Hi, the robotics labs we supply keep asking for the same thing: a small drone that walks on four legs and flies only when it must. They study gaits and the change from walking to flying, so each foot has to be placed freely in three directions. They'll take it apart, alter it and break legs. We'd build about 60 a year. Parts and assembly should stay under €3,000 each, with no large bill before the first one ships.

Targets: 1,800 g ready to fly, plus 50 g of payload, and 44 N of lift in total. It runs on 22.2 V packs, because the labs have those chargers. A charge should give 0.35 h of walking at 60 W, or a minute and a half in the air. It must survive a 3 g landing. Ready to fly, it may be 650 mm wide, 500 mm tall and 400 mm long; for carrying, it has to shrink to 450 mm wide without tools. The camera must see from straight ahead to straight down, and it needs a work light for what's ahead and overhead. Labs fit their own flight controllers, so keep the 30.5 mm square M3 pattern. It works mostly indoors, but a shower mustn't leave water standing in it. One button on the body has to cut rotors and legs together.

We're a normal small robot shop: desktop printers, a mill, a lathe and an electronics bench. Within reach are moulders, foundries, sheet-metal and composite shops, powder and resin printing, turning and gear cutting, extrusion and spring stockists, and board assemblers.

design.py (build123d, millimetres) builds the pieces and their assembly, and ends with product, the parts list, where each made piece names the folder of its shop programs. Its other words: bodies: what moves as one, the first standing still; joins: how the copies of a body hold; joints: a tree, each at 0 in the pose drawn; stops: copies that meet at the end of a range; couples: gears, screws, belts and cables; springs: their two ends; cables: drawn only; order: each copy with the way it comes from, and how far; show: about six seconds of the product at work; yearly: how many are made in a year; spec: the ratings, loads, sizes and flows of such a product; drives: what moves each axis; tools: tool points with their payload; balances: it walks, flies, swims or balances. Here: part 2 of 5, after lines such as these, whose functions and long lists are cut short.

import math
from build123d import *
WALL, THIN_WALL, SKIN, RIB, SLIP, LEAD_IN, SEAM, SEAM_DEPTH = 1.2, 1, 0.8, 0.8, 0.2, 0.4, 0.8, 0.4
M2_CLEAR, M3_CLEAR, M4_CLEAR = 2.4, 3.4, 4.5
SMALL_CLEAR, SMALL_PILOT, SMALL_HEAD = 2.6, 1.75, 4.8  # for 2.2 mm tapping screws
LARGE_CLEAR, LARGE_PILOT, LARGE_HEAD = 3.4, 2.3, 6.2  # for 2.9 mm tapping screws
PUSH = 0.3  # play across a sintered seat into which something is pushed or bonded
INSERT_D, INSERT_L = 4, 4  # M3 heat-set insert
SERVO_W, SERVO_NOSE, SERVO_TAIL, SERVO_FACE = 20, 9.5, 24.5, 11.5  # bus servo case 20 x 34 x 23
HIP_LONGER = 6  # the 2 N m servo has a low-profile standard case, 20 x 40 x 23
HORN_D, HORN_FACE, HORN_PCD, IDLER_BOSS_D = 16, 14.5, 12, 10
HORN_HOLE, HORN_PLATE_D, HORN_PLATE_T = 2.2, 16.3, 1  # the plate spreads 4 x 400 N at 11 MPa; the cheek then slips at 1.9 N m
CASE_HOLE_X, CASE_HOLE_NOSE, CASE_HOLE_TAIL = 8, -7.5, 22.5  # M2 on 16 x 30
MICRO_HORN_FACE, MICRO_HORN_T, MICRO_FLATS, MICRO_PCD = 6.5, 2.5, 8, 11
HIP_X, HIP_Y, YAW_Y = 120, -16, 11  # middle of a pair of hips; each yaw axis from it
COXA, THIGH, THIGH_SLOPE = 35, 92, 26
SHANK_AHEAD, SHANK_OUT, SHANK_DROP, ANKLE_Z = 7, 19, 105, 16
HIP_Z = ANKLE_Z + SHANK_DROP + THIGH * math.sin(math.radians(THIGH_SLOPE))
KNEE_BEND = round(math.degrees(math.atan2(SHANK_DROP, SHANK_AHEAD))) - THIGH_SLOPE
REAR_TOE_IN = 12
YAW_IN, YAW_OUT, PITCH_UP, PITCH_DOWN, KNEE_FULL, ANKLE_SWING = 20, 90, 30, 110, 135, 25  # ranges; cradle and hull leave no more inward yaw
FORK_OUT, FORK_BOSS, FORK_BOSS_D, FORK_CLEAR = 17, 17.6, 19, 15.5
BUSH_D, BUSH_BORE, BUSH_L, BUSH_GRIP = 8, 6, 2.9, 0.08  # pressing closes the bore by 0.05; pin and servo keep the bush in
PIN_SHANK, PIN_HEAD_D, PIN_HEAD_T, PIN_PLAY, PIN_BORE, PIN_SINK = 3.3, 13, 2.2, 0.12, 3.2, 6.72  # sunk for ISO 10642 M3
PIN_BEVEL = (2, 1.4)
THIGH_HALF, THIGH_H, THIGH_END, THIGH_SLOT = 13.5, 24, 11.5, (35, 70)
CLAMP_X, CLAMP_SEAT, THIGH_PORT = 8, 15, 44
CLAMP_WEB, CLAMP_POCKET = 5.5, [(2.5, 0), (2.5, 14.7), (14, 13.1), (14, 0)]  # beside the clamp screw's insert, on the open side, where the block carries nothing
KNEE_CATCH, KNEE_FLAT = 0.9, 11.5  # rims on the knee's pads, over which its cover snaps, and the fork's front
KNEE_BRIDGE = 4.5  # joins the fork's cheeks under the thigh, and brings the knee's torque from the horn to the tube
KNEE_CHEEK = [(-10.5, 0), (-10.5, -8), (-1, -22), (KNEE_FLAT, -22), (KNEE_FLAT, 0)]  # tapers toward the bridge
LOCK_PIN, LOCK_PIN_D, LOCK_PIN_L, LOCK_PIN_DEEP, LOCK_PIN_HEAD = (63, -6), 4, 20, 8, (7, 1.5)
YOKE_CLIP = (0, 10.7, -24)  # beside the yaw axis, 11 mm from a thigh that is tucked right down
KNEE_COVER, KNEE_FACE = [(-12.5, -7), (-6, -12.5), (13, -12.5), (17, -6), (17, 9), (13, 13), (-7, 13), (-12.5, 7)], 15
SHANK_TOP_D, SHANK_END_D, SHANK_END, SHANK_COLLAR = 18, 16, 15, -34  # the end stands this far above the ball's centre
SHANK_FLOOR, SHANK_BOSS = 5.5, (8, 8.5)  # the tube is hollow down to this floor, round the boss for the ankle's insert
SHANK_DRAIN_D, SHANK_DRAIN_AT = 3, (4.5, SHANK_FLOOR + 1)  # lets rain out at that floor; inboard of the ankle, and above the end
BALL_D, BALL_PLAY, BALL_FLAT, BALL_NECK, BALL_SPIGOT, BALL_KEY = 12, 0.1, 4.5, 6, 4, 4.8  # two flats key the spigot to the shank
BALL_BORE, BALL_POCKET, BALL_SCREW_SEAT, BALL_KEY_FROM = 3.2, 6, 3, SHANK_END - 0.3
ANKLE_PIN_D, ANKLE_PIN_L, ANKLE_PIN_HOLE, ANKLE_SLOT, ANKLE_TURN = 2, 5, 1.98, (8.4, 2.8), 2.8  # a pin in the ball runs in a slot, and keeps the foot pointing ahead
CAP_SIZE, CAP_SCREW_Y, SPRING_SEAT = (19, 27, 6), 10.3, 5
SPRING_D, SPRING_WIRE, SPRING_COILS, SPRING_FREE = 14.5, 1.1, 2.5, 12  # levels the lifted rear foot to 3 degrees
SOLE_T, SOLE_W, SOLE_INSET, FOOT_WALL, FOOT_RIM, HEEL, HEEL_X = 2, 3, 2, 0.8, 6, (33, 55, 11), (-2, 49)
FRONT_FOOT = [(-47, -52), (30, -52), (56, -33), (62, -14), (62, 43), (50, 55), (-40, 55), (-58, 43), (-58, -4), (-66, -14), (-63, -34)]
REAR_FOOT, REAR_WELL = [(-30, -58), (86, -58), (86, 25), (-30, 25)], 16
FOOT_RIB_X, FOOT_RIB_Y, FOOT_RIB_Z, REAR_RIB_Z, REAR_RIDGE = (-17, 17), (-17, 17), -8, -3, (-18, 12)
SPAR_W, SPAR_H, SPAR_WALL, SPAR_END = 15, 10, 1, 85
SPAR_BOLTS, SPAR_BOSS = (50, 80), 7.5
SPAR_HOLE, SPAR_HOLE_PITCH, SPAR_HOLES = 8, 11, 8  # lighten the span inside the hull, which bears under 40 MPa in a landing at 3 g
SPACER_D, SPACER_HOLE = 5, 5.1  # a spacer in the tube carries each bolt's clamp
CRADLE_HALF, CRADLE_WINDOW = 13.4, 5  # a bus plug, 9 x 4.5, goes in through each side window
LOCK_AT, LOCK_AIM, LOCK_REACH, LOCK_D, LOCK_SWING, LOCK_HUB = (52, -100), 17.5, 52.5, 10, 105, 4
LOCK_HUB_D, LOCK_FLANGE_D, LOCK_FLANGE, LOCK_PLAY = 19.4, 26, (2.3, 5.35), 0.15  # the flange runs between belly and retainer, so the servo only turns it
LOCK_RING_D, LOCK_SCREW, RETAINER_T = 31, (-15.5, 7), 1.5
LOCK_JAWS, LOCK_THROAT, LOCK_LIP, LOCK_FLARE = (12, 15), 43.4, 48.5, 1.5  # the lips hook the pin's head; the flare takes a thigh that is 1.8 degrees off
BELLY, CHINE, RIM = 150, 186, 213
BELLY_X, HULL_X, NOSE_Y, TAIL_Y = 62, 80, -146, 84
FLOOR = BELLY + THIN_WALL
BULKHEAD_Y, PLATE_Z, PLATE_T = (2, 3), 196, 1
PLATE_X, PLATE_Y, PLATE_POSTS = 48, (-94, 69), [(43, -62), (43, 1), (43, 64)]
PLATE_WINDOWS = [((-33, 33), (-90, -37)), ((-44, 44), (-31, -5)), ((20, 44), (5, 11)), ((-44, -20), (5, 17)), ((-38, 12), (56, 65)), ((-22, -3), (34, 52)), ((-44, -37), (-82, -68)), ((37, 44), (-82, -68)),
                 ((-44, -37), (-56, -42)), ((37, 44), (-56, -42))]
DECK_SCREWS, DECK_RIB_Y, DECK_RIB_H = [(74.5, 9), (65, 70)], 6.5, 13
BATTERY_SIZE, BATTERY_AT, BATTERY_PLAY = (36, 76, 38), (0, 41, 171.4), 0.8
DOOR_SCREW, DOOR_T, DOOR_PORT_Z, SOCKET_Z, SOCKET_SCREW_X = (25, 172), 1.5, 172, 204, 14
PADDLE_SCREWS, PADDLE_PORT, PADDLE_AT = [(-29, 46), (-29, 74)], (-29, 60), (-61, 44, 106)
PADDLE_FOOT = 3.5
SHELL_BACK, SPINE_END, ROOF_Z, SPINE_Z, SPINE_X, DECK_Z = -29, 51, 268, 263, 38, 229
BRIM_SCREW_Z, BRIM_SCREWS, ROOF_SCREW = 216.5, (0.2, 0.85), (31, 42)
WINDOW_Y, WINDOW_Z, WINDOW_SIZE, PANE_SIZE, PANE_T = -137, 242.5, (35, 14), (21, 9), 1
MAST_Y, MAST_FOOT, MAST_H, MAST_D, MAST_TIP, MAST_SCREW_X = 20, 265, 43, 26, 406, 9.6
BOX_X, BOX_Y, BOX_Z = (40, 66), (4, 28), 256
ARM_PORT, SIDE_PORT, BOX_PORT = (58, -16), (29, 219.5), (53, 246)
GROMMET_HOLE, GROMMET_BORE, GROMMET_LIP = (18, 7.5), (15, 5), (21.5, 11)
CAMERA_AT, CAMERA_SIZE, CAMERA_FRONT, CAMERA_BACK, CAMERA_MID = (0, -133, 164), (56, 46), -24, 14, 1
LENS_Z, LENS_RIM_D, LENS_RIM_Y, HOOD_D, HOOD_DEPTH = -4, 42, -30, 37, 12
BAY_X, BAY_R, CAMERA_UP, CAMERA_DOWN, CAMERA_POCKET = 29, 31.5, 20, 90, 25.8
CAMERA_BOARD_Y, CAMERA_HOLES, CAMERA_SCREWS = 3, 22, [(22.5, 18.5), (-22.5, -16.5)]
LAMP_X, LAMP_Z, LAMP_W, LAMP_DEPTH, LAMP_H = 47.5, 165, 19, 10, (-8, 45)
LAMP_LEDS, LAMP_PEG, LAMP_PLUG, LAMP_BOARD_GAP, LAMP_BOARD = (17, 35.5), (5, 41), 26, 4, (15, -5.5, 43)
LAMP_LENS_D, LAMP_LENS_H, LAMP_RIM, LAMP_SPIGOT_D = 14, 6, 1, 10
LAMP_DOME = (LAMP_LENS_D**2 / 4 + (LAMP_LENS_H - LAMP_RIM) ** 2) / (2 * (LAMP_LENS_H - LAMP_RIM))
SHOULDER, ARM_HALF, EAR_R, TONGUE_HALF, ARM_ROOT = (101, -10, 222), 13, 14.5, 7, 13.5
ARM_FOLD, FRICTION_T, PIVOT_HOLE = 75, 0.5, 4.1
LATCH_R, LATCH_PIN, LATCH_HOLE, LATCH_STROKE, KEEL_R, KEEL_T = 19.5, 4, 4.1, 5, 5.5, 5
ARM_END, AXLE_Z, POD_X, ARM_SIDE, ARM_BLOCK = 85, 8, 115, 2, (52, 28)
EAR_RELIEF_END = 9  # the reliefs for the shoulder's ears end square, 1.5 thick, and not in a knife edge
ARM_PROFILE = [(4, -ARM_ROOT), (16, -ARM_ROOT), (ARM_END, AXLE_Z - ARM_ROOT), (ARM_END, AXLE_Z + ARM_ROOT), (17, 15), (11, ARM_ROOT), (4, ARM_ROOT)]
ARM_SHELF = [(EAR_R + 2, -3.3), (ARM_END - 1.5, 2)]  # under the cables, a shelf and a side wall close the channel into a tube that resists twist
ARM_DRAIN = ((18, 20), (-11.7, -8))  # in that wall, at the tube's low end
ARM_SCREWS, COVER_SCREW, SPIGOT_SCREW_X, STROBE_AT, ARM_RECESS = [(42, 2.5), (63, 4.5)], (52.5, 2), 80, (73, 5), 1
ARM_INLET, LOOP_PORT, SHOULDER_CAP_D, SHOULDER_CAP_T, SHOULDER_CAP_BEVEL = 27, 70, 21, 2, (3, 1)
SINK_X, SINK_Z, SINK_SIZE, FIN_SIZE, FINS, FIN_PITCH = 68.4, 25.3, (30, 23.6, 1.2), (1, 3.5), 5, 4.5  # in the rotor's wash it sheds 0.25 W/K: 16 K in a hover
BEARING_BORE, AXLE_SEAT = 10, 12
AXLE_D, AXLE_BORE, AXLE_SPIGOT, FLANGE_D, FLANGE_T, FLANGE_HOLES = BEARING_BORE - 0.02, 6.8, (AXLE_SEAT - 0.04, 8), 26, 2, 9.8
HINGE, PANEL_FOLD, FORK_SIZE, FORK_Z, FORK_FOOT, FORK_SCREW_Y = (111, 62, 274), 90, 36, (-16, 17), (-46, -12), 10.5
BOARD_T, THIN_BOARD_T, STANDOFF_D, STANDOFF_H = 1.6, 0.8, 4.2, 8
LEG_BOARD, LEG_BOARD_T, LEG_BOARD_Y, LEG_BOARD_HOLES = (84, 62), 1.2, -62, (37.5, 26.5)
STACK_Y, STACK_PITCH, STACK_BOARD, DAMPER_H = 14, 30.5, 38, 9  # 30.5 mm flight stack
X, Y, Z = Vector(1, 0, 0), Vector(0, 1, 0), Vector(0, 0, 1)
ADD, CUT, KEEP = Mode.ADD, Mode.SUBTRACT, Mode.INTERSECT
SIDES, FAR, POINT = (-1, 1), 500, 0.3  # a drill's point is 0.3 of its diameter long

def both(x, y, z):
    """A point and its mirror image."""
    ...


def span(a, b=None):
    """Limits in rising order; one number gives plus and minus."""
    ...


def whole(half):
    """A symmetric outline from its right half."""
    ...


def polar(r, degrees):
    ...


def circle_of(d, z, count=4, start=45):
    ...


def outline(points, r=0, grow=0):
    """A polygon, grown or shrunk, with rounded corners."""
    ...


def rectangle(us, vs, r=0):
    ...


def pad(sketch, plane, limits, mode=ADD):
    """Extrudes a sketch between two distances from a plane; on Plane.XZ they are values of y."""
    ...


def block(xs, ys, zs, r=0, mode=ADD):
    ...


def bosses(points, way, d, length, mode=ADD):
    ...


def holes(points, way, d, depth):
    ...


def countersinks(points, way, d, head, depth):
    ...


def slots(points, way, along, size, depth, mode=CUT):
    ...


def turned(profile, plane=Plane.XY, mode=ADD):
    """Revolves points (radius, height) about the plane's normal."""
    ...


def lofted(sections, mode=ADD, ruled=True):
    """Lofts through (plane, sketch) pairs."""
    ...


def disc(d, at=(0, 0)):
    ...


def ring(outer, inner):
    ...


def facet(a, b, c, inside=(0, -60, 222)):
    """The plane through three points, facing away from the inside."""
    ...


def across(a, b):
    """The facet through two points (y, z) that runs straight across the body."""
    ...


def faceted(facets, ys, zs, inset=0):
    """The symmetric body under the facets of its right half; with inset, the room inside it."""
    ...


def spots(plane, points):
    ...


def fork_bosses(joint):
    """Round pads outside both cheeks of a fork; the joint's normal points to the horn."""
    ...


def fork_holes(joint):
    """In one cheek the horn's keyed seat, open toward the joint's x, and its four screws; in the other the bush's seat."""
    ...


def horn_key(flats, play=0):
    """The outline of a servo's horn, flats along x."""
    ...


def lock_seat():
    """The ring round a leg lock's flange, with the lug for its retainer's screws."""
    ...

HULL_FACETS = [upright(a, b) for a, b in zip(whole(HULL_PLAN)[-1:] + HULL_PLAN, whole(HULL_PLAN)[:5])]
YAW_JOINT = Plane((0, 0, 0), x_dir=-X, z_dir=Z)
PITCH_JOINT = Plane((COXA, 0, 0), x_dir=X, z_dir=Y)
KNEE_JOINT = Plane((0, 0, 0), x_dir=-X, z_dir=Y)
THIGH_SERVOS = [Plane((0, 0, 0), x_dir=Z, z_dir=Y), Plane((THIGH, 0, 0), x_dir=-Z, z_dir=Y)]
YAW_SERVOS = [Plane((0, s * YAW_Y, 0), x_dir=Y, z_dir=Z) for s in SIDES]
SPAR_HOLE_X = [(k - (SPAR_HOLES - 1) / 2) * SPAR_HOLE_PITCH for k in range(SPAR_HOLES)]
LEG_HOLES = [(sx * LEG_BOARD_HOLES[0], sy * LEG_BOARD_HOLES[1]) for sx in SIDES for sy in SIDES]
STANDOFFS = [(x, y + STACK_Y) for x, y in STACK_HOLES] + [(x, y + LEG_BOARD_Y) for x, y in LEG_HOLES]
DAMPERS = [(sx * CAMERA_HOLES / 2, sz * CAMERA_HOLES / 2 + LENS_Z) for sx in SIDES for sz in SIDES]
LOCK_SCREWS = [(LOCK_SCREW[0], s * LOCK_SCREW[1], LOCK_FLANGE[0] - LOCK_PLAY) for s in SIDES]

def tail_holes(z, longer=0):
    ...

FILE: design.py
def make_window_pane():
    with BuildPart() as pane:
        pad(rectangle(span(PANE_SIZE[0] / 2), span(PANE_SIZE[1] / 2), 1), Plane.XY, (0, PANE_T))
    return pane.part


def make_deck():
    rear = HULL_FACETS[2:]
    facets = [*rear, *[facet(p.origin + Z * (DECK_Z - 3), p.origin + p.x_dir + Z * (DECK_Z - 3), p.origin - p.z_dir * 3 + Z * DECK_Z, (0, 0, RIM)) for p in rear], across((0, DECK_Z), (1, DECK_Z))]
    front = SHELL_BACK + SLIP
    spine = lambda grow: outline(whole([(SPINE_X, front - 9), (SPINE_X, SPINE_END - 8), (SPINE_X - 6, SPINE_END - 2)]), grow=grow)
    foot_x, foot_y = HINGE[0] + FORK_FOOT[0], HINGE[1] + FORK_FOOT[1]
    with BuildPart() as ribs:  # carry a panel's fork to the spine and the side wall
        ahead, behind = foot_y - DECK_RIB_Y, foot_y + DECK_RIB_Y
        for path in ([(SPINE_X - 3, ahead), (HULL_X, ahead)], [(SPINE_X - 8, SPINE_END - 3.5), (foot_x - 10, behind), (HULL_X, behind)]):
            pad(outline([*[(x, y - WALL / 2) for x, y in path], *[(x, y + WALL / 2) for x, y in path[::-1]]]), Plane.XY, (DECK_Z - DECK_RIB_H, DECK_Z))
        block((HULL_X - 6, HULL_X), (DECK_SCREWS[0][1], ahead), (DECK_Z - 3.6, DECK_Z))
        block((foot_x + 3.5, foot_x + 3.5 + WALL), (behind, DECK_SCREWS[1][1]), (DECK_Z - DECK_RIB_H, DECK_Z))
        holes([(*p, RIM) for p in DECK_SCREWS], Z, LARGE_HEAD + 1, DECK_Z)
        add(faceted(facets, (front, FAR), (RIM, FAR), SKIN / 2), mode=KEEP)
    with BuildPart() as deck:
        add(faceted(facets, (front, FAR), (RIM, FAR)))
        pad(spine(0), Plane.XY, (DECK_Z - 1, SPINE_Z))
        for s in SIDES:
            block(span(s * (SPINE_X - 1), s * BOX_X[1]), BOX_Y, (DECK_Z - 1, BOX_Z), 2)
            for k in range(4):
                block(span(s * (BOX_X[0] + 2), s * (BOX_X[1] - 2)), (BOX_Y[0] + 2.5 + 5.5 * k, BOX_Y[0] + 5 + 5.5 * k), (BOX_Z, BOX_Z + 1))
            block(span(s * (BOX_X[0] + 2), s * (BOX_X[1] - 2)), (BOX_Y[0] - 1.5, BOX_Y[0]), (BOX_Z - 11, BOX_Z - 3))
            block(span(s * (SPINE_X - 3), s * (BOX_X[1] - SKIN)), (BOX_Y[0] + SKIN, BOX_Y[1] - SKIN), (RIM, BOX_Z - SKIN), 1.2, CUT)
        add(faceted(facets, (front - 1, FAR), (RIM - 1, FAR), SKIN), mode=CUT)
        pad(spine(-SKIN), Plane.XY, (RIM, FAR), CUT)
        block(span(FAR), (-FAR, front), (0, FAR), mode=CUT)
        # screw towers, pads under the panel forks and bosses for the shell
        for x, y in DECK_SCREWS:
            bosses(both(x, y, RIM), Z, 8.2, DECK_Z - RIM - SKIN)
            holes(both(x, y, RIM), Z, LARGE_CLEAR, 3)
            holes(both(x, y, RIM + 2), Z, LARGE_HEAD, 30)
        for s in SIDES:
            block((s * foot_x - 10, s * foot_x + 10), (foot_y - 15, foot_y + 15), (DECK_Z - 3, DECK_Z - SKIN / 2), 5)
            add(ribs.part if s > 0 else mirror(ribs.part, Plane.YZ, mode=Mode.PRIVATE))
            holes([(s * foot_x, foot_y + k * FORK_SCREW_Y, RIM) for k in SIDES], Z, LARGE_CLEAR, 20)
            block(span(s * (ROOF_SCREW[0] - 3), s * (SPINE_X - 3)), (ROOF_SCREW[1] - 3, SPINE_END - 3), (SPINE_Z - 8, SPINE_Z), 1)
        holes(both(*ROOF_SCREW, SPINE_Z), -Z, SMALL_PILOT, 6.5)
        # cable ports and air outlets
        slots(both(*ARM_PORT, DECK_Z - 2), Z, Y, GROMMET_HOLE, 3)
        slots(both(BOX_PORT[0], BOX_Y[1] - 2, BOX_PORT[1]), Y, X, GROMMET_HOLE, 3)
        for s in SIDES:
            slots([(s * (HULL_X - 2), *SIDE_PORT)], X * s, Y, GROMMET_HOLE, 3)
            block((s * ARM_PORT[0] - 2, s * ARM_PORT[0] + 2), (SHELL_BACK, ARM_PORT[1]), (DECK_Z - 2, DECK_Z), mode=CUT)  # the arm's plugged leads are laid in from the edge
        slots([(0, SPINE_END - 5, z) for z in (237, 243, 249)], Y, X, (40, 3), 4)
    return deck.part


def make_mast_base():
    r = MAST_D / 2
    with BuildPart() as base:
        turned([(0, 0), (r + 5, 0), (r + 5, 1.5), (r + 4, 2.5), (r, 2.5), (r, MAST_H - 2), (r - 2, MAST_H), (0, MAST_H)])
        holes([(0, 0, 7)], Z, MAST_D - 2 * SKIN, MAST_H - 9.5)
        slots([(0, 0, 0)], Z, Y, (MAST_D - 4, 14.6), 8)  # room for a box spanner
        holes([(0, 0, 0)], Z, 6.5, MAST_H)  # 6.5 mm panel hole for the antenna's M6 stud
        holes(both(MAST_SCREW_X, 0, 0), Z, SMALL_PILOT, 6.2)
    return base.part


def make_battery_door():
    x, z = DOOR_SCREW
    with BuildPart() as door:
        pad(rectangle(span(x + 5), (BELLY + 1 - z, PLATE_Z - 2 - z), 4), Plane.XY, (0, DOOR_T))
        reach = TAIL_Y - BATTERY_AT[1] - BATTERY_SIZE[1] / 2 - 1.5
        for s in SIDES:
            block(span(s * 14, s * (14 + WALL)), (-17, 16), (-reach, 0))
        holes(both(x, 0, 0), Z, M3_CLEAR, DOOR_T)
        block(span(7), (DOOR_PORT_Z - z - 4, 40), (0, DOOR_T), 3, CUT)
    return door.part


def make_antenna_paddle():
    x, y, z = PADDLE_AT
    px, py = PADDLE_PORT
    with BuildPart() as paddle:
        block((x - 13, x + 13), (y - 24, y + 24), (z - 4, z + 4), 3)
        pad(outline([(x + 8, z - 3), (px + 5, z + 2), (px + 5, BELLY), (px - 5, BELLY), (px - 5, z + 11), (x + 8, z + 4)]), Plane.XZ, (py - 5, py + 5))
        block((px - 6, px + 6), (PADDLE_SCREWS[0][1] - 4, PADDLE_SCREWS[1][1] + 4), (BELLY - PADDLE_FOOT, BELLY), 4)
        block((x - 12, x + 10), (y - 23, y + 23), (z - 4, z + 3), 2, CUT)
        block((x + 8, x + 12), (y - 23, py - 6), (z - 4, z + 3), 1, CUT)
        pad(outline([(x + 8, z - 1.9), (px + 4, z + 2.9), (px + 4, BELLY), (px - 4, BELLY), (px - 4, z + 10.2), (x + 8, z + 3)]), Plane.XZ, (py - 4, py + 4), CUT)
        holes([(*p, BELLY) for p in PADDLE_SCREWS], -Z, LARGE_CLEAR, PADDLE_FOOT)
    return paddle.part


def plate_outline():
    with BuildSketch() as sketch:
        add(rectangle(span(PLATE_X), PLATE_Y, 5))
        for xs, ys in PLATE_WINDOWS:
            add(rectangle(xs, ys, 2.5), mode=CUT)
        add(disc(24, (0, STACK_Y)), mode=CUT)
        with Locations(*[(s * x, y) for x, y in PLATE_POSTS for s in SIDES]):
            Circle(SMALL_CLEAR / 2, mode=CUT)
        with Locations(*STANDOFFS):
            Circle(STANDOFF_D / 2, mode=CUT)
    return sketch.sketch


def make_main_plate():
    with BuildPart() as plate:
        pad(plate_outline(), Plane.XY, (0, PLATE_T))
    return plate.part


def make_leg_board():
    with BuildPart() as board:
        block(span(LEG_BOARD[0] / 2), span(LEG_BOARD[1] / 2), (0, LEG_BOARD_T), 3)
        holes([(*p, 0) for p in LEG_HOLES], Z, 3.2, LEG_BOARD_T)
    return board.part


# ================================================================ nose
def camera_outline(grow=0):
    w, h = CAMERA_SIZE
    return rectangle(span(w / 2 + grow), (CAMERA_MID - h / 2 - grow, CAMERA_MID + h / 2 + grow), 10 + grow)


def make_camera_housing():
    side = CAMERA_SIZE[0] / 2
    with BuildPart() as room:
        pad(camera_outline(-SKIN), Plane.XZ, (CAMERA_FRONT + SKIN, CAMERA_BACK + 1))
        fillet(room.edges().group_by(Axis.Y)[0], 6 - SKIN)
    with BuildPart() as housing:
        pad(camera_outline(), Plane.XZ, (CAMERA_FRONT, CAMERA_BACK))
        fillet(housing.edges().group_by(Axis.Y)[0], 6)
        add(room.part, mode=CUT)
        plan = lambda inset: rectangle(span(side - inset), (CAMERA_FRONT + inset, FAR), 6 - inset)  # a seam runs round it, level with the lens
        pad(ring(plan(SKIN / 2), plan(SKIN + SEAM_DEPTH)) & rectangle(span(FAR), (-FAR, CAMERA_BACK)), Plane.XY, (LENS_Z - 1, LENS_Z + 1))
        pad(ring(plan(-1), plan(SEAM_DEPTH)), Plane.XY, (LENS_Z - SEAM / 2, LENS_Z + SEAM / 2), CUT)
        lens = Plane((0, LENS_RIM_Y, LENS_Z), x_dir=X, z_dir=Y)
        turned([(0, 0), (LENS_RIM_D / 2 - 1, 0), (LENS_RIM_D / 2, 1), (LENS_RIM_D / 2, CAMERA_FRONT - LENS_RIM_Y + 3), (0, CAMERA_FRONT - LENS_RIM_Y + 3)], lens)
        turned([(0, 0), ((HOOD_D + PUSH) / 2, 0), ((HOOD_D + PUSH) / 2, 4), (HOOD_D / 2 - 1, 4), (HOOD_D / 2 - 1, 5), (LENS_RIM_D / 2 - WALL, 7), (LENS_RIM_D / 2 - WALL, HOOD_DEPTH), (0, HOOD_DEPTH)], lens, CUT)
        # trunnions and bosses
        bosses([(-BAY_X + SLIP, 0, 0)], X, 9, 8)
        holes([(-BAY_X, 0, 0)], X, INSERT_D, 7)
        bosses([(side, 0, 0)], -X, HORN_D + 4, side - CAMERA_POCKET + WALL)
        pad(horn_key(MICRO_FLATS, PUSH), Plane((CAMERA_POCKET, 0, 0), x_dir=Z, z_dir=X), (0, 4), CUT)
        for x, z in CAMERA_SCREWS:
            bosses([(x, CAMERA_BACK, z)], -Y, 6.5, 7)
            holes([(x, CAMERA_BACK, z)], -Y, SMALL_PILOT, 6)
    return housing.part


def make_camera_back():
    with BuildPart() as back:
        pad(camera_outline(), Plane.XZ, (CAMERA_BACK, CAMERA_BACK + THIN_WALL))
        bosses([(x, CAMERA_BACK, z) for x, z in DAMPERS], -Y, 5, CAMERA_BACK - CAMERA_BOARD_Y - 3.5)
        holes([(x, CAMERA_BOARD_Y, z) for x, z in DAMPERS], Y, SMALL_PILOT, 11)
        holes([(x, CAMERA_BACK, z) for x, z in CAMERA_SCREWS], Y, SMALL_CLEAR, WALL)
        holes([(0, CAMERA_BACK, 4)], Y, 7, WALL)
    return back.part


def make_lens_hood():
    r = HOOD_D / 2
    with BuildPart() as hood:
        turned([(r, 0), (r, 3.5), (r - 1.5, 3.5), (r - 3, HOOD_DEPTH), (10, HOOD_DEPTH), (10, HOOD_DEPTH - 1.2), (r - 4.2, HOOD_DEPTH - 1.2), (r - 2.5, 2), (r - 1, 0)])
    return hood.part


def lamp_carrier(side):
    """Built about its screw, its back on y = 0."""
    w, (low, high) = LAMP_W / 2, LAMP_H
    with BuildPart() as carrier:
        pad(rectangle(span(w), LAMP_H, 3), Plane.XZ, (-LAMP_DEPTH, 0))
        chamfer(carrier.edges().group_by(Axis.Y)[0], 0.8)
        pad(rectangle(span(6.5), (-7, 7.5), 2), Plane.XZ, (-LAMP_DEPTH - 3, -LAMP_DEPTH))
        if side < 0:
            pad(outline([(-18, -10), (-16, -8.3), (-1, -8.3), (-1, -33), (-12, -40), (-18, -39)]), Plane.YZ, (w - 1, w + 7.5))
            pad(outline([(w - 7, low + 1), (w - 1, -15.5), (w + 5, -9), (w - 0.5, 0), (w - 0.5, low + 1)]), Plane.XZ, (-LAMP_DEPTH + 1, -1))
            pad(outline([(-17, -10.5), (2, -10.5), (2, -29.5), (-12.3, -38.7), (-17, -38)]), Plane.YZ, (w, w + 6.5), CUT)
        else:
            pad(rectangle((-w - 7.5, -1), (-30, -13), 2), Plane.XZ, (-LAMP_DEPTH, -LAMP_DEPTH + 2.5))
            pad(rectangle((-w + 1, -1), (-14, low + 1.2)), Plane.XZ, (-LAMP_DEPTH + 1, -LAMP_DEPTH + 5.5))
        pad(rectangle(span(w - WALL), (low + WALL, high - WALL), 1.5), Plane.XZ, (-LAMP_DEPTH + WALL, 0), CUT)
        reach = LAMP_DEPTH - LAMP_BOARD_GAP - THIN_BOARD_T
        bosses([(0, -LAMP_DEPTH, 0)], Y, 8.4, reach)
        for x, z in [(-LAMP_PEG[0], LAMP_PEG[1]), LAMP_PEG]:
            bosses([(x, -LAMP_DEPTH + 1, z)], Y, 2.4, reach - 1)
        holes([(0, -LAMP_DEPTH - 3, 0)], Y, LARGE_CLEAR, 12)
        holes([(0, -LAMP_DEPTH - 3, 0)], Y, LARGE_HEAD, 5.5)
        holes([(0, -LAMP_DEPTH, z) for z in LAMP_LEDS], Y, LAMP_SPIGOT_D + PUSH, WALL)
    return carrier.part


def make_left_lamp_carrier():
    return lamp_carrier(-1)


def make_right_lamp_carrier():
    return lamp_carrier(1)

def make_lamp_lens():
    r = LAMP_LENS_D / 2
    with BuildPart() as lens:
        with BuildSketch(Plane.XZ):
            with BuildLine():
                Polyline((0, LAMP_LENS_H), (0, -WALL), (LAMP_SPIGOT_D / 2, -WALL), (LAMP_SPIGOT_D / 2, 0), (r, 0), (r, LAMP_RIM))
                RadiusArc((r, LAMP_RIM), (0, LAMP_LENS_H), -LAMP_DOME)
            make_face()
        revolve(axis=Axis.Z)
    return lens.part


def make_lamp_board():
    with BuildPart() as board:
        block(span(LAMP_BOARD[0] / 2), LAMP_BOARD[1:], (0, THIN_BOARD_T), 1.5)
        holes([(0, 0, 0)], Z, 3.2, THIN_BOARD_T)
    return board.part


# ================================================================ legs
def make_hip_spar():
    with BuildPart() as spar:
        block(span(SPAR_END), span(SPAR_W / 2), span(SPAR_H / 2))
        block(span(SPAR_END), span(SPAR_W / 2 - SPAR_WALL), span(SPAR_H / 2 - SPAR_WALL), mode=CUT)
        holes([p for x in SPAR_BOLTS for p in both(x, 0, -SPAR_H)], Z, M3_CLEAR, 2 * SPAR_H)
        holes([p for x in SPAR_BOLTS for p in both(x, 0, 0)], Z, SPACER_HOLE, SPAR_H)
        holes([(x, 0, -SPAR_H) for x in SPAR_HOLE_X], Z, SPAR_HOLE, 2 * SPAR_H)
    return spar.part


def make_hip_cradle():
    """Holds the tails of two yaw servos; x points outward."""
    wide, neck, end = YAW_Y + SERVO_W / 2 + SLIP, SPAR_END - HIP_X, SPAR_BOLTS[1] - 6 - HIP_X
    bolt, mouth, floor = SPAR_BOLTS[1] - HIP_X, -13, -SERVO_FACE - PUSH
    section = lambda x, y, z: (Plane.YZ.offset(x), rectangle(span(y), span(z)))
    with BuildPart() as cradle:
        lofted([section(end, SPAR_W / 2 + 2, SPAR_BOSS), section(neck - 1, SPAR_W / 2 + 2, SPAR_BOSS), section(-SERVO_TAIL - 1.5, wide + 1.6, CRADLE_HALF), section(mouth, wide + 1.6, CRADLE_HALF)])
        lofted([section(neck - 1, SPAR_W / 2 - 1, SPAR_H / 2 - 1), section(neck + 2, SPAR_W / 2 + 2, SPAR_H / 2 + 1), section(-SERVO_TAIL - 1, wide - 2, SERVO_FACE - 2), section(-SERVO_TAIL + 1, wide - 2, SERVO_FACE - 2)], CUT)
        block((neck + 1.5, -SERVO_TAIL - 1.5), span(FAR), span(CRADLE_WINDOW), mode=CUT)
        pad(outline([(neck, -SPAR_BOSS + 1), (-SERVO_TAIL - 1, 2 - CRADLE_HALF), (mouth, 2 - CRADLE_HALF), (mouth, CRADLE_HALF - 2), (-SERVO_TAIL - 1, CRADLE_HALF - 2), (neck, SPAR_BOSS - 1)]), Plane.XZ, span(RIB))
        pocket = [(-SERVO_TAIL - SLIP, floor), (mouth - 1.5, floor), (mouth, floor - 0.5), (mouth, SERVO_FACE + 0.5), (mouth - 1.5, SERVO_FACE), (-SERVO_TAIL - SLIP, SERVO_FACE)]
        for s in SIDES:
            pad(outline(pocket), Plane.XZ, span(s * (YAW_Y - SERVO_W / 2 - SLIP), s * wide), CUT)
            block((-21, 0), span(s * (wide - 0.4), s * FAR), span(FAR), mode=CUT)
        block((end, neck), span((SPAR_W + PUSH) / 2), span((SPAR_H + PUSH) / 2), mode=CUT)
        holes([(bolt, 0, -10)], Z, M3_CLEAR, 20)
        for servo in YAW_SERVOS:
            for s in SIDES:
                countersinks(spots(servo, tail_holes(s * CRADLE_HALF)), Z * -s, M2_CLEAR, 4.6, 3)
    return cradle.part


def make_hip_yoke():
    """Turns about z, and carries the thigh's axis at x = COXA."""
    w, back = FORK_OUT, COXA - FORK_CLEAR - SLIP
    with BuildPart() as yoke:
        pad(outline([(-11, -w), (22, -w), (COXA + 6, -10.5), (COXA + 11, -5), (COXA + 11, 5), (COXA + 5, 12), (COXA - 6, w), (-11, w)]), Plane.XZ, span(w))
        with BuildSketch():
            add(outline([(0, -10), (12, -10), (15.5, -12), (19.5, -w), (60, -w), (60, w), (19.5, w), (15.5, 12), (12, 10), (0, 10)]))
            Circle(10)
        extrude(amount=30, both=True, mode=KEEP)
        pad(outline([(7, -10), (13, -w), (21, -w), (21, w), (13, w), (7, 10)]), Plane.XY, (-w, -HORN_FACE - SLIP))  # ties the lower cheek to the side cheeks
        fork_bosses(YAW_JOINT)
        fork_bosses(PITCH_JOINT)
        pad(outline([(-20, -20), (9, -20), (13.5, -12), (15.5, -12), (13.5, -6), (13.5, 6), (15.5, 12), (13.5, 12), (9, 20), (-20, 20)]), Plane.XY, (-HORN_FACE - SLIP, HORN_FACE), CUT)
        pad(outline([(back, 9), (23, 14.5), (27, w), (27, 30), (70, 30), (70, -30), (back - 8.4, -30), (back, -7)]), Plane.XZ, (-HORN_FACE - SLIP, HORN_FACE), CUT)
        slots([(10, 0, 0)], X, Z, (20, 14), 12)
        fork_holes(YAW_JOINT)
        fork_holes(PITCH_JOINT)
        # a cable clip on each side, for a left or a right leg
        x, y, z = YOKE_CLIP
        for s in SIDES:
            pad(outline(handed([(y - 2.2, z), (y - 2.2, -w + 1), (y - 0.7, -w + 1), (y + 1.5, z + 3)], s)), Plane.YZ, (x - 1.5, x + 1.5))
            bosses([(x - 1.5, s * y, z)], X, 7.2, 3)
            holes([(x - 1.5, s * y, z)], X, 4.6, 3)
            block((x - 2, x + 2), (s * y - 1.2, s * y + 1.2), (z - 5, z), mode=CUT)
    return yoke.part


def make_horn_plate():
    with BuildPart() as plate:
        bosses([(0, 0, 0)], Z, HORN_PLATE_D, HORN_PLATE_T)
        holes([(0, 0, 0)], Z, 6.5, HORN_PLATE_T)
        holes(circle_of(HORN_PCD, 0), Z, HORN_HOLE, HORN_PLATE_T)
    return plate.part


def thigh_outline():
    return rectangle((-THIGH_END, THIGH + THIGH_END), span(THIGH_H / 2), 4)


def thigh_side(s):
    """Holes of one side wall: horns or idler bosses, case screws, and the seat of a lock pin."""
    x, z = LOCK_PIN
    inner = span(s * SERVO_FACE, s * (THIGH_HALF - THIN_WALL))
    for xs in ((HORN_D / 2 + 2, CASE_HOLE_TAIL + HIP_LONGER - 3.5), (SERVO_TAIL + HIP_LONGER + 2, x - 5), (THIGH - CASE_HOLE_TAIL + 3.5, THIGH - HORN_D / 2 - 2)):
        pad(rectangle(xs, span(SERVO_W / 2 - 0.5), 2), Plane.XZ, inner, CUT)
    bosses([(x, s * SERVO_FACE, z)], Y * -s, 7.2, LOCK_PIN_DEEP - 1)
    holes([(x, s * THIGH_HALF, z)], Y * -s, LOCK_PIN_D + PUSH, LOCK_PIN_DEEP)
    for servo, longer in zip(THIGH_SERVOS, (HIP_LONGER, 0)):
        holes(spots(servo, [(0, 0, s * SERVO_FACE)]), Y * s, (HORN_D + 1 if s > 0 else IDLER_BOSS_D + 0.3), 3)
        countersinks(spots(servo, tail_holes(s * THIGH_HALF, longer)), Y * -s, M2_CLEAR, 4.6, 2)


def make_thigh():
    """Hip axis on y at the origin, knee axis at x = THIGH; open toward +y."""
    top = THIGH_H / 2
    with BuildPart() as thigh:
        pad(thigh_outline(), Plane.XZ, (-THIGH_HALF, SERVO_FACE))
        chamfer(thigh.edges().group_by(Axis.Y)[0], 0.8)
        pad(outline([(-THIGH_END, 7), (-10, 13), (-5, 17), (22, 13.2), (22, top - 1), (-8, top - 1)]), Plane.XZ, (-THIGH_HALF, SERVO_FACE))
        bosses([(CLAMP_X, 0, top)], Z, 13, 4.3)
        pad(rectangle((-SERVO_NOSE - SLIP, THIGH + SERVO_NOSE + SLIP), span((SERVO_W + PUSH) / 2), 2), Plane.XZ, span(SERVO_FACE), CUT)  # room for two servos
        for xs in ((SERVO_TAIL + HIP_LONGER + 1, THIGH - SERVO_TAIL - 1), (THIGH - SERVO_TAIL + 4, THIGH + 3)):
            block(xs, span(SERVO_FACE), span(top - THIN_WALL), mode=CUT)
        block((-3, SERVO_TAIL + HIP_LONGER - 4), span(SERVO_FACE), (THIN_WALL - top, 0), mode=CUT)
        pad(outline([(CLAMP_X + 7.5, 0), (CLAMP_X + 7.5, 12.9), (21, 12.2), (21, top - THIN_WALL), (SERVO_TAIL + HIP_LONGER - 4, top - THIN_WALL), (SERVO_TAIL + HIP_LONGER - 4, 0)]), Plane.XZ, span(SERVO_FACE), CUT)
        thigh_side(-1)
        pad(outline([(-8, SERVO_W / 2 + 1.1), (-4.5, 15.7), (1, 15.1), (1, SERVO_W / 2 + 1.1)]), Plane.XZ, (-THIGH_HALF + WALL, SERVO_FACE), CUT)
        pad(outline(CLAMP_POCKET), Plane.XZ, (CLAMP_WEB, SERVO_FACE), CUT)
        holes([(CLAMP_X, 0, CLAMP_SEAT)], Z, 8.5, 3)
        holes([(CLAMP_X, 0, CLAMP_SEAT)], -Z, INSERT_D, 6)
        slots([(sum(THIGH_SLOT) / 2, 0, top)], -Z, X, (THIGH_SLOT[1] - THIGH_SLOT[0], 3), 2)
        slots([(THIGH_PORT, 0, -top)], Z, X, (14, 8), 2)
    return thigh.part


def make_thigh_cover():
    with BuildPart() as cover:
        pad(thigh_outline(), Plane.XZ, (SERVO_FACE, THIGH_HALF))
        chamfer(cover.edges().group_by(Axis.Y)[-1], 0.8)
        thigh_side(1)
    return cover.part


def ball_key(play=0):
    """The outline of the ankle ball's spigot, flats along x."""
    with BuildSketch() as sketch:
        Circle((BALL_NECK + play) / 2)
        Rectangle(BALL_D, BALL_KEY + play, mode=KEEP)
    return sketch.sketch


def shank(hand):
    """Knee axis on y at the origin; x points the way the knee does; the ankle lies toward hand * y."""
    top, end = -14, SHANK_END - SHANK_DROP
    tube = lambda z, d: (Plane.XY.offset(z), disc(d, (1 + (SHANK_AHEAD - 1) * (z - top) / (end - top), hand * SHANK_OUT * (z - top) / (end - top))))
    folded = Plane.XZ.rotated((0, -(KNEE_FULL - KNEE_BEND - THIGH_SLOPE + 180), 0))
    with BuildPart() as part:
        with BuildSketch(Plane.XZ):
            Circle(FORK_CLEAR + KNEE_BRIDGE)
            add(outline(KNEE_CHEEK), mode=KEEP)
            Circle(10.5)
            add(rectangle((0, KNEE_FLAT), (-5, 10.5), 1))  # the cover's wall bears on this flat, above and below the axis
        extrude(amount=FORK_OUT, both=True)
        fork_bosses(KNEE_JOINT)
        pad(ring(disc(FORK_BOSS_D), disc(FORK_BOSS_D - 2 * WALL)), Plane.XZ, span(FORK_OUT + KNEE_CATCH))
        for s in SIDES:  # ramps for the cover
            pad(outline([(KNEE_FLAT, s * (FORK_OUT - LEAD_IN)), (KNEE_FLAT, s * 20), (5, s * 20), (5, s * (FORK_OUT + KNEE_CATCH))]), Plane.XY, span(20), CUT)
        lofted([tube(top, SHANK_TOP_D + 1), tube(SHANK_COLLAR, SHANK_TOP_D + 1)])
        with BuildPart(mode=Mode.PRIVATE) as plaque:
            lofted([tube(top - 6, SHANK_TOP_D + 2), tube(SHANK_COLLAR, SHANK_TOP_D + 2)])
            pad(rectangle((hand * 3 - 5, hand * 3 + 5), (SHANK_COLLAR + 1, top - 7), 1), Plane.YZ, (0, FAR), KEEP)
        add(plaque.part)
        lofted([tube(SHANK_COLLAR + 1, SHANK_TOP_D), tube(end + 13, SHANK_END_D)])
        lofted([tube(end + 14, SHANK_END_D + 0.9), tube(end, SHANK_END_D)])
        lofted([tube(top + 1, SHANK_TOP_D - 2.4), tube(end + SHANK_FLOOR, SHANK_END_D - 2)], CUT)
        bosses([(SHANK_AHEAD, hand * SHANK_OUT, end)], Z, *SHANK_BOSS)
        gap = (-HORN_FACE - SLIP, HORN_FACE)
        pad(disc(2 * FORK_CLEAR), Plane.XZ, gap, CUT)
        pad(rectangle((0, 70), (-30, THIGH_H / 2 + 0.5)), folded, (-gap[1], -gap[0]), CUT)
        fork_holes(KNEE_JOINT)
        ankle = (SHANK_AHEAD, hand * SHANK_OUT, end)
        bosses([ankle], -Z, SPRING_D - 2 * SPRING_WIRE - PUSH, SPRING_WIRE)  # the spring's pilot
        holes([Vector(ankle) - Z * SPRING_WIRE], Z, BALL_NECK + SLIP, SPRING_WIRE)
        pad(ball_key(SLIP), Plane(ankle, x_dir=Y, z_dir=Z), (0, BALL_SPIGOT), CUT)
        holes([ankle], Z, INSERT_D, 16)
        holes([Vector(ankle) + (0, -hand * SHANK_DRAIN_AT[0], SHANK_DRAIN_AT[1])], -hand * Y, SHANK_DRAIN_D, SHANK_END_D / 2)
    return part.part


def make_shank_a():
    return shank(1)


def make_shank_b():
    return shank(-1)


def make_knee_cover():
    """Snaps over the round pads of the shank's fork."""
    side = FORK_OUT + 1.7
    with BuildPart() as cover:
        pad(outline(KNEE_COVER, 3), Plane.XZ, span(side))
        pad(outline([(v, u) for u, v in whole([(side, -13), (side, 12.5), (KNEE_FACE, KNEE_COVER[3][0])])]), Plane.XY, span(20), KEEP)
        pad(disc(2 * FORK_CLEAR + 0.4), Plane.XZ, span(THIGH_HALF + 0.5), CUT)
        mouth, wall = KNEE_COVER[0][0], KNEE_FLAT + 0.1
        pad(outline([(v, u) for u, v in whole([(side - SKIN, mouth), (FORK_OUT + 0.1, mouth + 2.5), (FORK_OUT + 0.1, wall)])]), Plane.XY, span(20), CUT)
        pad(rectangle((wall, KNEE_COVER[3][0] - WALL), span(5.5)), Plane.XZ, span(KNEE_FACE), CUT)
        holes([(0, -30, 0)], Y, FORK_BOSS_D + PUSH, 60)
    return cover.part


def make_idler_bush():
    r = (BUSH_D + BUSH_GRIP) / 2
    with BuildPart() as bush:
        turned([(BUSH_BORE / 2, 0), (r - 0.3, 0), (r, 0.3), (r, BUSH_L), (BUSH_BORE / 2, BUSH_L)])
    return bush.part


def make_idler_pin():
    r, head, top = (BUSH_BORE - PIN_PLAY) / 2, PIN_HEAD_D / 2, PIN_SHANK + PIN_HEAD_T
    with BuildPart() as pin:
        turned([(0, 0), (r - 0.3, 0), (r, 0.3), (r, PIN_SHANK), (head, PIN_SHANK), (head, top - PIN_BEVEL[1]), (head - PIN_BEVEL[0], top), (0, top)])
        countersinks([(0, 0, top)], -Z, PIN_BORE, PIN_SINK, top)
    return pin.part


def make_ankle_ball():
    r, neck, top = (BALL_D - BALL_PLAY) / 2, BALL_NECK / 2, SHANK_END + BALL_SPIGOT
    with BuildPart() as ball:
        Sphere(r)
        turned([(0, 0), (neck, 0), (neck, top - 0.3), (neck - 0.3, top), (0, top)])
        block(span(r), span(r), (-r, -BALL_FLAT), mode=CUT)
        holes([(0, 0, -r)], Z, BALL_BORE, 2 * top)
        holes([(0, 0, -r)], Z, BALL_POCKET, r + BALL_SCREW_SEAT)
        holes([(0, 0, 0)], X, ANKLE_PIN_HOLE, r)
        pad(ring(disc(BALL_D), ball_key()), Plane.XY, (BALL_KEY_FROM, top), CUT)
    return ball.part


def make_ankle_cap():
    w, length, h = CAP_SIZE
    swing = math.radians(ANKLE_SWING)
    mouth = lambda z: BALL_NECK / 2 / math.cos(swing) + z * math.tan(swing)
    with BuildPart() as cap:
        block(span(w / 2), span(length / 2), (0, h), 4)
        chamfer(cap.edges().group_by(Axis.Z)[-1], 0.6)
        Sphere(BALL_D / 2 + 0.1, mode=CUT)
        turned([(0, 0), (mouth(0), 0), (mouth(h), h), (0, h)], mode=CUT)
        holes([(0, 0, SPRING_SEAT)], Z, SPRING_D + 0.5, h)
        holes([(0, s * CAP_SCREW_Y, 0) for s in SIDES], Z, SMALL_PILOT, h - 0.9)
        block((0, ANKLE_SLOT[0]), span(ANKLE_SLOT[1] / 2), (0, h), mode=CUT)
    return cap.part


def make_ankle_spring():
    with BuildPart() as spring:
        pad(ring(disc(SPRING_D), disc(SPRING_D - 2 * SPRING_WIRE)), Plane.XY, (0, SHANK_END - SPRING_SEAT))
    return spring.part


def handed(points, s):
    return [(s * x, y) for x, y in points]


def sole_outline(points):
    return ring(outline(points, 2, -SOLE_INSET), outline(points, 2, -SOLE_INSET - SOLE_W))


def foot_body(points, top):
    """A foot's block, its lower edge drawn in to the sole; the origin is the ball's centre."""
    low = SOLE_T - ANKLE_Z
    lofted([(Plane.XY.offset(low), outline(points, 2, -SOLE_INSET)), (Plane.XY.offset(low + 3.5), outline(points, 2)), (Plane.XY.offset(top), outline(points, 2))])


def foot_underside(points, room, rib_z, turn=0):
    """Hollows a foot from below between its ribs, and sinks the ball's seat, which is turned with the leg."""
    low, socket = SOLE_T - ANKLE_Z, Plane((0, 0, 0), x_dir=(*polar(1, turn), 0), z_dir=Z)
    slot = lambda grow: rectangle((0, ANKLE_SLOT[0] + grow), span(ANKLE_SLOT[1] / 2 + grow))
    with BuildPart() as hollow:
        add(room)
        pad(outline(points, 2, -SOLE_INSET - SOLE_W), Plane.XY, (low, low + 2))
        for x in FOOT_RIB_X:
            block((x - RIB / 2, x + RIB / 2), span(FAR), (rib_z, FAR), mode=CUT)
        for y in FOOT_RIB_Y:
            block(span(FAR), (y - RIB / 2, y + RIB / 2), (rib_z, FAR), mode=CUT)
        block(FOOT_RIB_X, span(RIB / 2), (FOOT_RIB_Z, FAR), mode=CUT)
        pad(rectangle(span(CAP_SIZE[0] / 2), span(CAP_SIZE[1] / 2), 4), socket, (-2, FAR), CUT)
        bosses([(0, 0, 0)], -Z, BALL_D + 3.2, BALL_D / 2 + 1.6, CUT)
        pad(slot(WALL), socket, (-SPRING_SEAT - THIN_WALL, 0), CUT)
    add(hollow.part, mode=CUT)
    Sphere(BALL_D / 2 + 0.1, mode=CUT)
    pad(slot(0), socket, (-SPRING_SEAT, 0), CUT)
    holes(spots(socket, [(0, s * CAP_SCREW_Y, 0) for s in SIDES]), -Z, SMALL_CLEAR, 3)
    holes(spots(socket, [(CAP_SIZE[0] / 2 + 3, 6, 0)]), -Z, 2, 3)  # drains the well


def foot_room(points, top):
    low = SOLE_T - ANKLE_Z + THIN_WALL
    lofted([(Plane.XY.offset(low), outline(points, 2, -SOLE_INSET - 0.5)), (Plane.XY.offset(low + 2.8), outline(points, 2, -FOOT_WALL)), (Plane.XY.offset(top), outline(points, 2, -FOOT_WALL))])


def front_foot(s):
    points, (start, end, rise) = handed(FRONT_FOOT, s), HEEL
    well = lambda grow: outline(handed([(-50, -21), (22, -21), (37, -9), (37, 26), (-50, 26)], s), 2, grow)
    with BuildPart() as room:
        foot_room(points, FOOT_RIM - FOOT_WALL)
        pad(outline([(start, 0), (start, FOOT_RIM - 1), (end - FOOT_WALL, FOOT_RIM + rise - 1.4), (end - FOOT_WALL, 0)]), Plane.YZ, span(s * (HEEL_X[0] + FOOT_WALL), s * (HEEL_X[1] - FOOT_WALL)))
        pad(well(FOOT_WALL), Plane.XY, (-FOOT_WALL, FAR), CUT)
    with BuildPart() as foot:
        foot_body(points, FOOT_RIM)
        pad(outline([(start, 0), (start, FOOT_RIM), (end, FOOT_RIM + rise), (end, 0)]), Plane.YZ, span(s * HEEL_X[0], s * HEEL_X[1]))
        for k in range(5):  # evenly spaced ribs that follow the toe and the outer edge
            with BuildSketch(mode=Mode.PRIVATE) as rib:
                path = handed([(-70, FRONT_FOOT[0][1]), *FRONT_FOOT[1:4], (FRONT_FOOT[3][0], 70), (-70, 70)], s)
                add(ring(outline(path, 0, -1 - 4.4 * k), outline(path, 0, -2.6 - 4.4 * k)))
                add(rectangle(span(s * (12 if k % 2 else 4), s * FAR), (-FAR, start - 3)), mode=KEEP)
            pad(rib.sketch, Plane.XY, (FOOT_RIM, FOOT_RIM + 1.4 - 0.15 * k))
            block(span(s * -3, s * (-45 - 3 * min(k, 3))), (-48.5 + 5.5 * k, -47 + 5.5 * k), (FOOT_RIM, FOOT_RIM + 0.7))
        block(span(s * -1.5, s * 2.5), (-50, -24), (FOOT_RIM, FOOT_RIM + 1))
        for y in (32, 38):
            block(span(s * -5, s * -52), (y, y + 1.5), (FOOT_RIM, FOOT_RIM + 0.7))
        pad(well(0), Plane.XY, (0, FAR), CUT)
        foot_underside(points, room.part, FOOT_RIB_Z)
    return foot.part


def rear_foot(s):
    points = handed(REAR_FOOT, s)
    ridge, top = REAR_RIDGE
    toe, outer = REAR_FOOT[0][1], REAR_FOOT[1][0]
    slopes = [facet((0, toe, -11), (1, toe, -11), (0, ridge, top), (0, 0, 0)), facet((s * outer, 0, -3), (s * outer, 1, -3), (s * (outer - 15), 0, top), (0, 0, 0))]
    with BuildPart() as room:
        foot_room(points, top - FOOT_WALL)
        for slope in slopes:
            split(bisect_by=slope.offset(-FOOT_WALL), keep=Keep.BOTTOM)
        block(span(REAR_WELL + FOOT_WALL), span(REAR_WELL + FOOT_WALL), (-FOOT_WALL, FAR), 4 + FOOT_WALL, CUT)
    with BuildPart() as foot:
        foot_body(points, top)
        for slope in slopes:
            split(bisect_by=slope, keep=Keep.BOTTOM)
        for k in range(5):
            block(span(s * 19, s * (outer - 18)), (ridge + 3 + 7.5 * k, ridge + 5 + 7.5 * k), (top, top + 0.7))
        block(span(REAR_WELL), span(REAR_WELL), (0, FAR), 4, CUT)
        foot_underside(points, room.part, REAR_RIB_Z, 180 + s * REAR_TOE_IN)
    return foot.part


def make_left_front_foot():
    return front_foot(-1)


def make_right_front_foot():
    return front_foot(1)


def make_left_rear_foot():
    return rear_foot(-1)


def make_right_rear_foot():
    return rear_foot(1)


def make_front_sole():
    with BuildPart() as sole:
        pad(sole_outline(FRONT_FOOT), Plane.XY, span(SOLE_T / 2))
    return sole.part


def make_rear_sole():
    with BuildPart() as sole:
        pad(sole_outline(REAR_FOOT), Plane.XY, span(SOLE_T / 2))
    return sole.part


def make_leg_lock():
    """Turns in its own bearing at the origin, keyed to its servo's horn; the jaws at its tip take the thigh's pin and hook its head."""
    pin_z = HIP_Z - polar(LOCK_PIN[0], THIGH_SLOPE)[1] + polar(LOCK_PIN[1], THIGH_SLOPE)[0] - (FLOOR - MICRO_HORN_FACE)
    spine = [(2, -4), (14, -9), (LOCK_REACH - 20, pin_z - 2), (LOCK_THROAT - 4, pin_z), (LOCK_THROAT, pin_z)]
    (w, h), tip = LOCK_JAWS, Plane((0, 0, pin_z), x_dir=Y, z_dir=X)
    flared = lambda half, flare: outline(whole([(2.5, -half), (w / 2, -half - flare), (w / 2, half + flare), (2.5, half)]))
    with BuildPart() as lock:
        turned([(0, -LOCK_HUB - 4), (5, -LOCK_HUB - 4), (LOCK_HUB_D / 2, -LOCK_HUB + 1), (LOCK_HUB_D / 2, LOCK_FLANGE[0]), (LOCK_FLANGE_D / 2, LOCK_FLANGE[0]), (LOCK_FLANGE_D / 2, LOCK_FLANGE[1] - LEAD_IN),
                (LOCK_FLANGE_D / 2 - LEAD_IN, LOCK_FLANGE[1]), (0, LOCK_FLANGE[1])])
        lofted([(Plane.YZ.offset(x), disc(LOCK_D, (0, z))) for x, z in spine])
        pad(outline([(LOCK_THROAT - 6, pin_z - 4), (LOCK_THROAT - 2, pin_z - h / 2), (LOCK_REACH, pin_z - h / 2), (LOCK_REACH, pin_z + h / 2), (LOCK_THROAT - 2, pin_z + h / 2), (LOCK_THROAT - 6, pin_z + 4)], 1), Plane.XZ, span(w / 2))
        pad(flared(LOCK_PIN_HEAD[0] / 2 + 0.7, LOCK_FLARE - 0.5), tip, (LOCK_THROAT, LOCK_LIP), CUT)
        pad(flared(LOCK_PIN_D / 2 + SLIP, LOCK_FLARE), tip, (LOCK_LIP, LOCK_REACH), CUT)
        pad(horn_key(MICRO_FLATS, PUSH), Plane.XY, (-PUSH, LOCK_FLANGE[1]), CUT)
        holes([(0, 0, MICRO_HORN_T)], Z, 11.8, LOCK_FLANGE[1])
    return lock.part


def make_lock_retainer():
    """Slides in under the lock's flange from the side."""
    r = (LOCK_HUB_D + 2 * PUSH) / 2
    with BuildPart() as retainer:
        pad(lock_seat(), Plane.XY, (0, RETAINER_T))
        slots([(LOCK_RING_D / 2, 0, 0)], Z, X, (LOCK_RING_D + 2 * r, 2 * r), RETAINER_T)
        block((r - 1, FAR), span(FAR), (0, RETAINER_T), mode=CUT)
        holes([(x, y, 0) for x, y, _ in LOCK_SCREWS], Z, SMALL_CLEAR, RETAINER_T)
    return retainer.part


def make_lock_pin():
    r, (head_d, head_t) = LOCK_PIN_D / 2, LOCK_PIN_HEAD
    with BuildPart() as pin:
        turned([(0, 0), (r - 0.3, 0), (r, 0.3), (r, LOCK_PIN_L - head_t), (head_d / 2, LOCK_PIN_L - head_t), (head_d / 2, LOCK_PIN_L), (0, LOCK_PIN_L)])
    return pin.part


# ================================================================ arms
def arm_recesses(y, way, long_end):
    """The tapered recess of an arm's face, with its raised strip."""
    depth = span(y, y + way * ARM_RECESS)
    pad(outline([(23, -6), (long_end, -2), (long_end, 10), (23, 4)], 2), Plane.XZ, depth, CUT)
    pad(outline([(25, -2), (37, -0.5), (37, 3.5), (25, 2)], 1), Plane.XZ, depth)


def sink_groove():
    """Takes the heat sink's base, half in the arm and half in its cover."""
    length, w, base = SINK_SIZE
    block((SINK_X - (length + PUSH) / 2, SINK_X + (length + PUSH) / 2), span((w + PUSH) / 2), (SINK_Z, SINK_Z + base + SLIP), mode=CUT)


def make_arm():
    """Fold axis on y at the origin, x outward; open toward -y."""
    block_x, block_z = ARM_BLOCK
    open_y, end_wall = -ARM_HALF + ARM_SIDE, ARM_END - AXLE_SPIGOT[1] - 1
    under_shelf = lambda depth: outline([*ARM_SHELF, *[(x, z - depth) for x, z in ARM_SHELF[::-1]]])
    with BuildPart() as arm:
        pad(outline(ARM_PROFILE), Plane.XZ, span(ARM_HALF))
        pad(outline([(block_x - 2, 15), (block_x, block_z), (ARM_END, block_z), (ARM_END, 15)]), Plane.XZ, span(ARM_HALF))
        for s in SIDES:
            pad(disc(2 * EAR_R + 1) + rectangle((0, EAR_RELIEF_END), span(EAR_R)), Plane.XZ, span(s * TONGUE_HALF, s * FAR), CUT)
        bosses([(0, -TONGUE_HALF, 0)], Y, 2 * ARM_ROOT - 0.6, 2 * TONGUE_HALF)
        slots([(0, -KEEL_T / 2, -LATCH_R / 2)], Y, Z, (LATCH_R + 2 * KEEL_R, 2 * KEEL_R), KEEL_T, ADD)
        for s in SIDES:
            countersinks([(0, s * KEEL_T / 2, -LATCH_R)], Y * -s, LATCH_HOLE, LATCH_HOLE + 2 * LEAD_IN, KEEL_T / 2)
        block((18, FAR), (-FAR, open_y), span(FAR), mode=CUT)
        pad(outline([(19.5, -11.7), (end_wall, -5.1), (end_wall, 21), (ARM_END - 1.5, 21), (ARM_END - 1.5, block_z - WALL), (block_x + 1.2, block_z - WALL), (block_x - 0.2, 17), (19.5, 13.9)]), Plane.XZ, (open_y, ARM_HALF - ARM_SIDE), CUT)
        block((block_x - 2, ARM_END), (open_y, -open_y), (SINK_Z + SINK_SIZE[2], FAR), mode=CUT)  # the wash runs off along the fins
        sink_groove()
        webs = disc(AXLE_SEAT + 5, (0, AXLE_Z)) + rectangle(span(3.5), span(FAR)) + rectangle((0, FAR), (AXLE_Z - 3.7, AXLE_Z + 3.7))
        pad(ring(rectangle((open_y, -open_y), (-4.3, 22)), webs), Plane.YZ, (end_wall, ARM_END - 1.5), CUT)
        pad(rectangle((9.5, 20), span(TONGUE_HALF - 1.8), 1), Plane.XY, (-11, 11), CUT)
        block((EAR_R + 2, 20), (open_y, -open_y), (-11.7, 12.5), mode=CUT)
        pad(under_shelf(THIN_WALL), Plane.XZ, (open_y, -open_y))
        pad(ring(under_shelf(FAR) & outline(ARM_PROFILE), rectangle(*ARM_DRAIN)), Plane.XZ, (open_y, open_y + RIB))
        holes([(u, -TONGUE_HALF, v) for u, v, _ in circle_of(15, 0, 5, 36)], Y, 5, 2 * TONGUE_HALF)
        arm_recesses(ARM_HALF, -1, 69)
        pad(outline([(72, 0), (ARM_END - 1, 1), (ARM_END - 1, 15), (72, 14)], 2), Plane.XZ, (ARM_HALF - ARM_RECESS, ARM_HALF), CUT)
        bosses([(x, ARM_HALF - ARM_RECESS, z) for x, z in ARM_SCREWS], Y, 8.5, ARM_RECESS)
        holes([(x, ARM_HALF, z) for x, z in ARM_SCREWS], -Y, LARGE_CLEAR, ARM_SIDE)
        bosses([(COVER_SCREW[0], open_y, COVER_SCREW[1])], Y, 5.8, 2 * (ARM_HALF - ARM_SIDE))
        holes([(COVER_SCREW[0], open_y, COVER_SCREW[1])], Y, LARGE_PILOT, 9)
        holes([(0, -ARM_HALF, 0)], Y, PIVOT_HOLE, 2 * ARM_HALF)
        # seat of the tilt axle
        countersinks([(ARM_END, 0, AXLE_Z)], -X, AXLE_SEAT, AXLE_SEAT + 1, AXLE_SPIGOT[1] + 2)
        holes([(ARM_END, 0, AXLE_Z + s * FLANGE_HOLES) for s in SIDES], -X, LARGE_PILOT, 8.2)
        bosses([(SPIGOT_SCREW_X, ARM_HALF, AXLE_Z)], -Y, 7.5, ARM_RECESS)
        holes([(SPIGOT_SCREW_X, ARM_HALF, AXLE_Z)], -Y, INSERT_D, ARM_HALF)
        # cable ports
        pad(rectangle((ARM_INLET - 7, ARM_INLET + 8), (open_y - 3, 4), 2.5), Plane.XY, (8, 25), CUT)
        slots([(LOOP_PORT, -2, ARM_SHELF[1][1])], -Z, Y, (13, 8), 16)
    return arm.part


def make_arm_cover():
    block_x, block_z = ARM_BLOCK
    inner = -ARM_HALF + ARM_SIDE
    with BuildPart() as cover:
        pad(outline(ARM_PROFILE), Plane.XZ, (-ARM_HALF, inner))
        pad(outline([(block_x - 2, 15), (block_x, block_z), (ARM_END, block_z), (ARM_END, 15)]), Plane.XZ, (-ARM_HALF, inner))
        block((-FAR, 18 + SLIP), span(FAR), span(FAR), mode=CUT)
        arm_recesses(-ARM_HALF, 1, 60)
        bosses([(COVER_SCREW[0], -ARM_HALF, COVER_SCREW[1])], Y, 8.5, ARM_RECESS)
        holes([(COVER_SCREW[0], -ARM_HALF, COVER_SCREW[1])], Y, LARGE_CLEAR, ARM_SIDE)
        bosses([(x, inner, z) for x, z in ARM_SCREWS], Y, 5.8, 2 * (ARM_HALF - ARM_SIDE))
        holes([(x, -inner, z) for x, z in ARM_SCREWS], -Y, LARGE_PILOT, 9)
        holes([(STROBE_AT[0], -ARM_HALF, STROBE_AT[1])], Y, 6, ARM_SIDE)
        sink_groove()
        pad(outline([(38, 9.5), (block_x + 3, 12), (ARM_END - 12, 13), (ARM_END - 12, 19), (block_x, 16), (38, 14)], 1), Plane.XZ, (THIN_WALL - ARM_HALF, inner), CUT)
        block((block_x + 1, ARM_END), (-FAR, -ARM_HALF + SEAM_DEPTH), (AXLE_Z + ARM_ROOT, AXLE_Z + ARM_ROOT + SEAM), mode=CUT)
    return cover.part


def sink_section():
    """A stock finned profile: points (y, z)."""
    (_, w, base), (fin, high) = SINK_SIZE, FIN_SIZE
    fins = [(FINS - 1) * FIN_PITCH / 2 - k * FIN_PITCH for k in range(FINS)]
    comb = [p for y in fins for p in ((y + fin / 2, base), (y + fin / 2, base + high), (y - fin / 2, base + high), (y - fin / 2, base))]
    return [(-w / 2, 0), (w / 2, 0), (w / 2, base), *comb, (-w / 2, base)]


def make_heat_sink():
    with BuildPart() as sink:
        pad(outline(sink_section()), Plane.YZ, span(SINK_SIZE[0] / 2))
    return sink.part


def make_shoulder_cap():
    r, (bevel, fall) = SHOULDER_CAP_D / 2, SHOULDER_CAP_BEVEL
    with BuildPart() as cap:
        turned([(M4_CLEAR / 2, 0), (r, 0), (r, SHOULDER_CAP_T - fall), (r - bevel, SHOULDER_CAP_T), (M4_CLEAR / 2, SHOULDER_CAP_T)])
    return cap.part
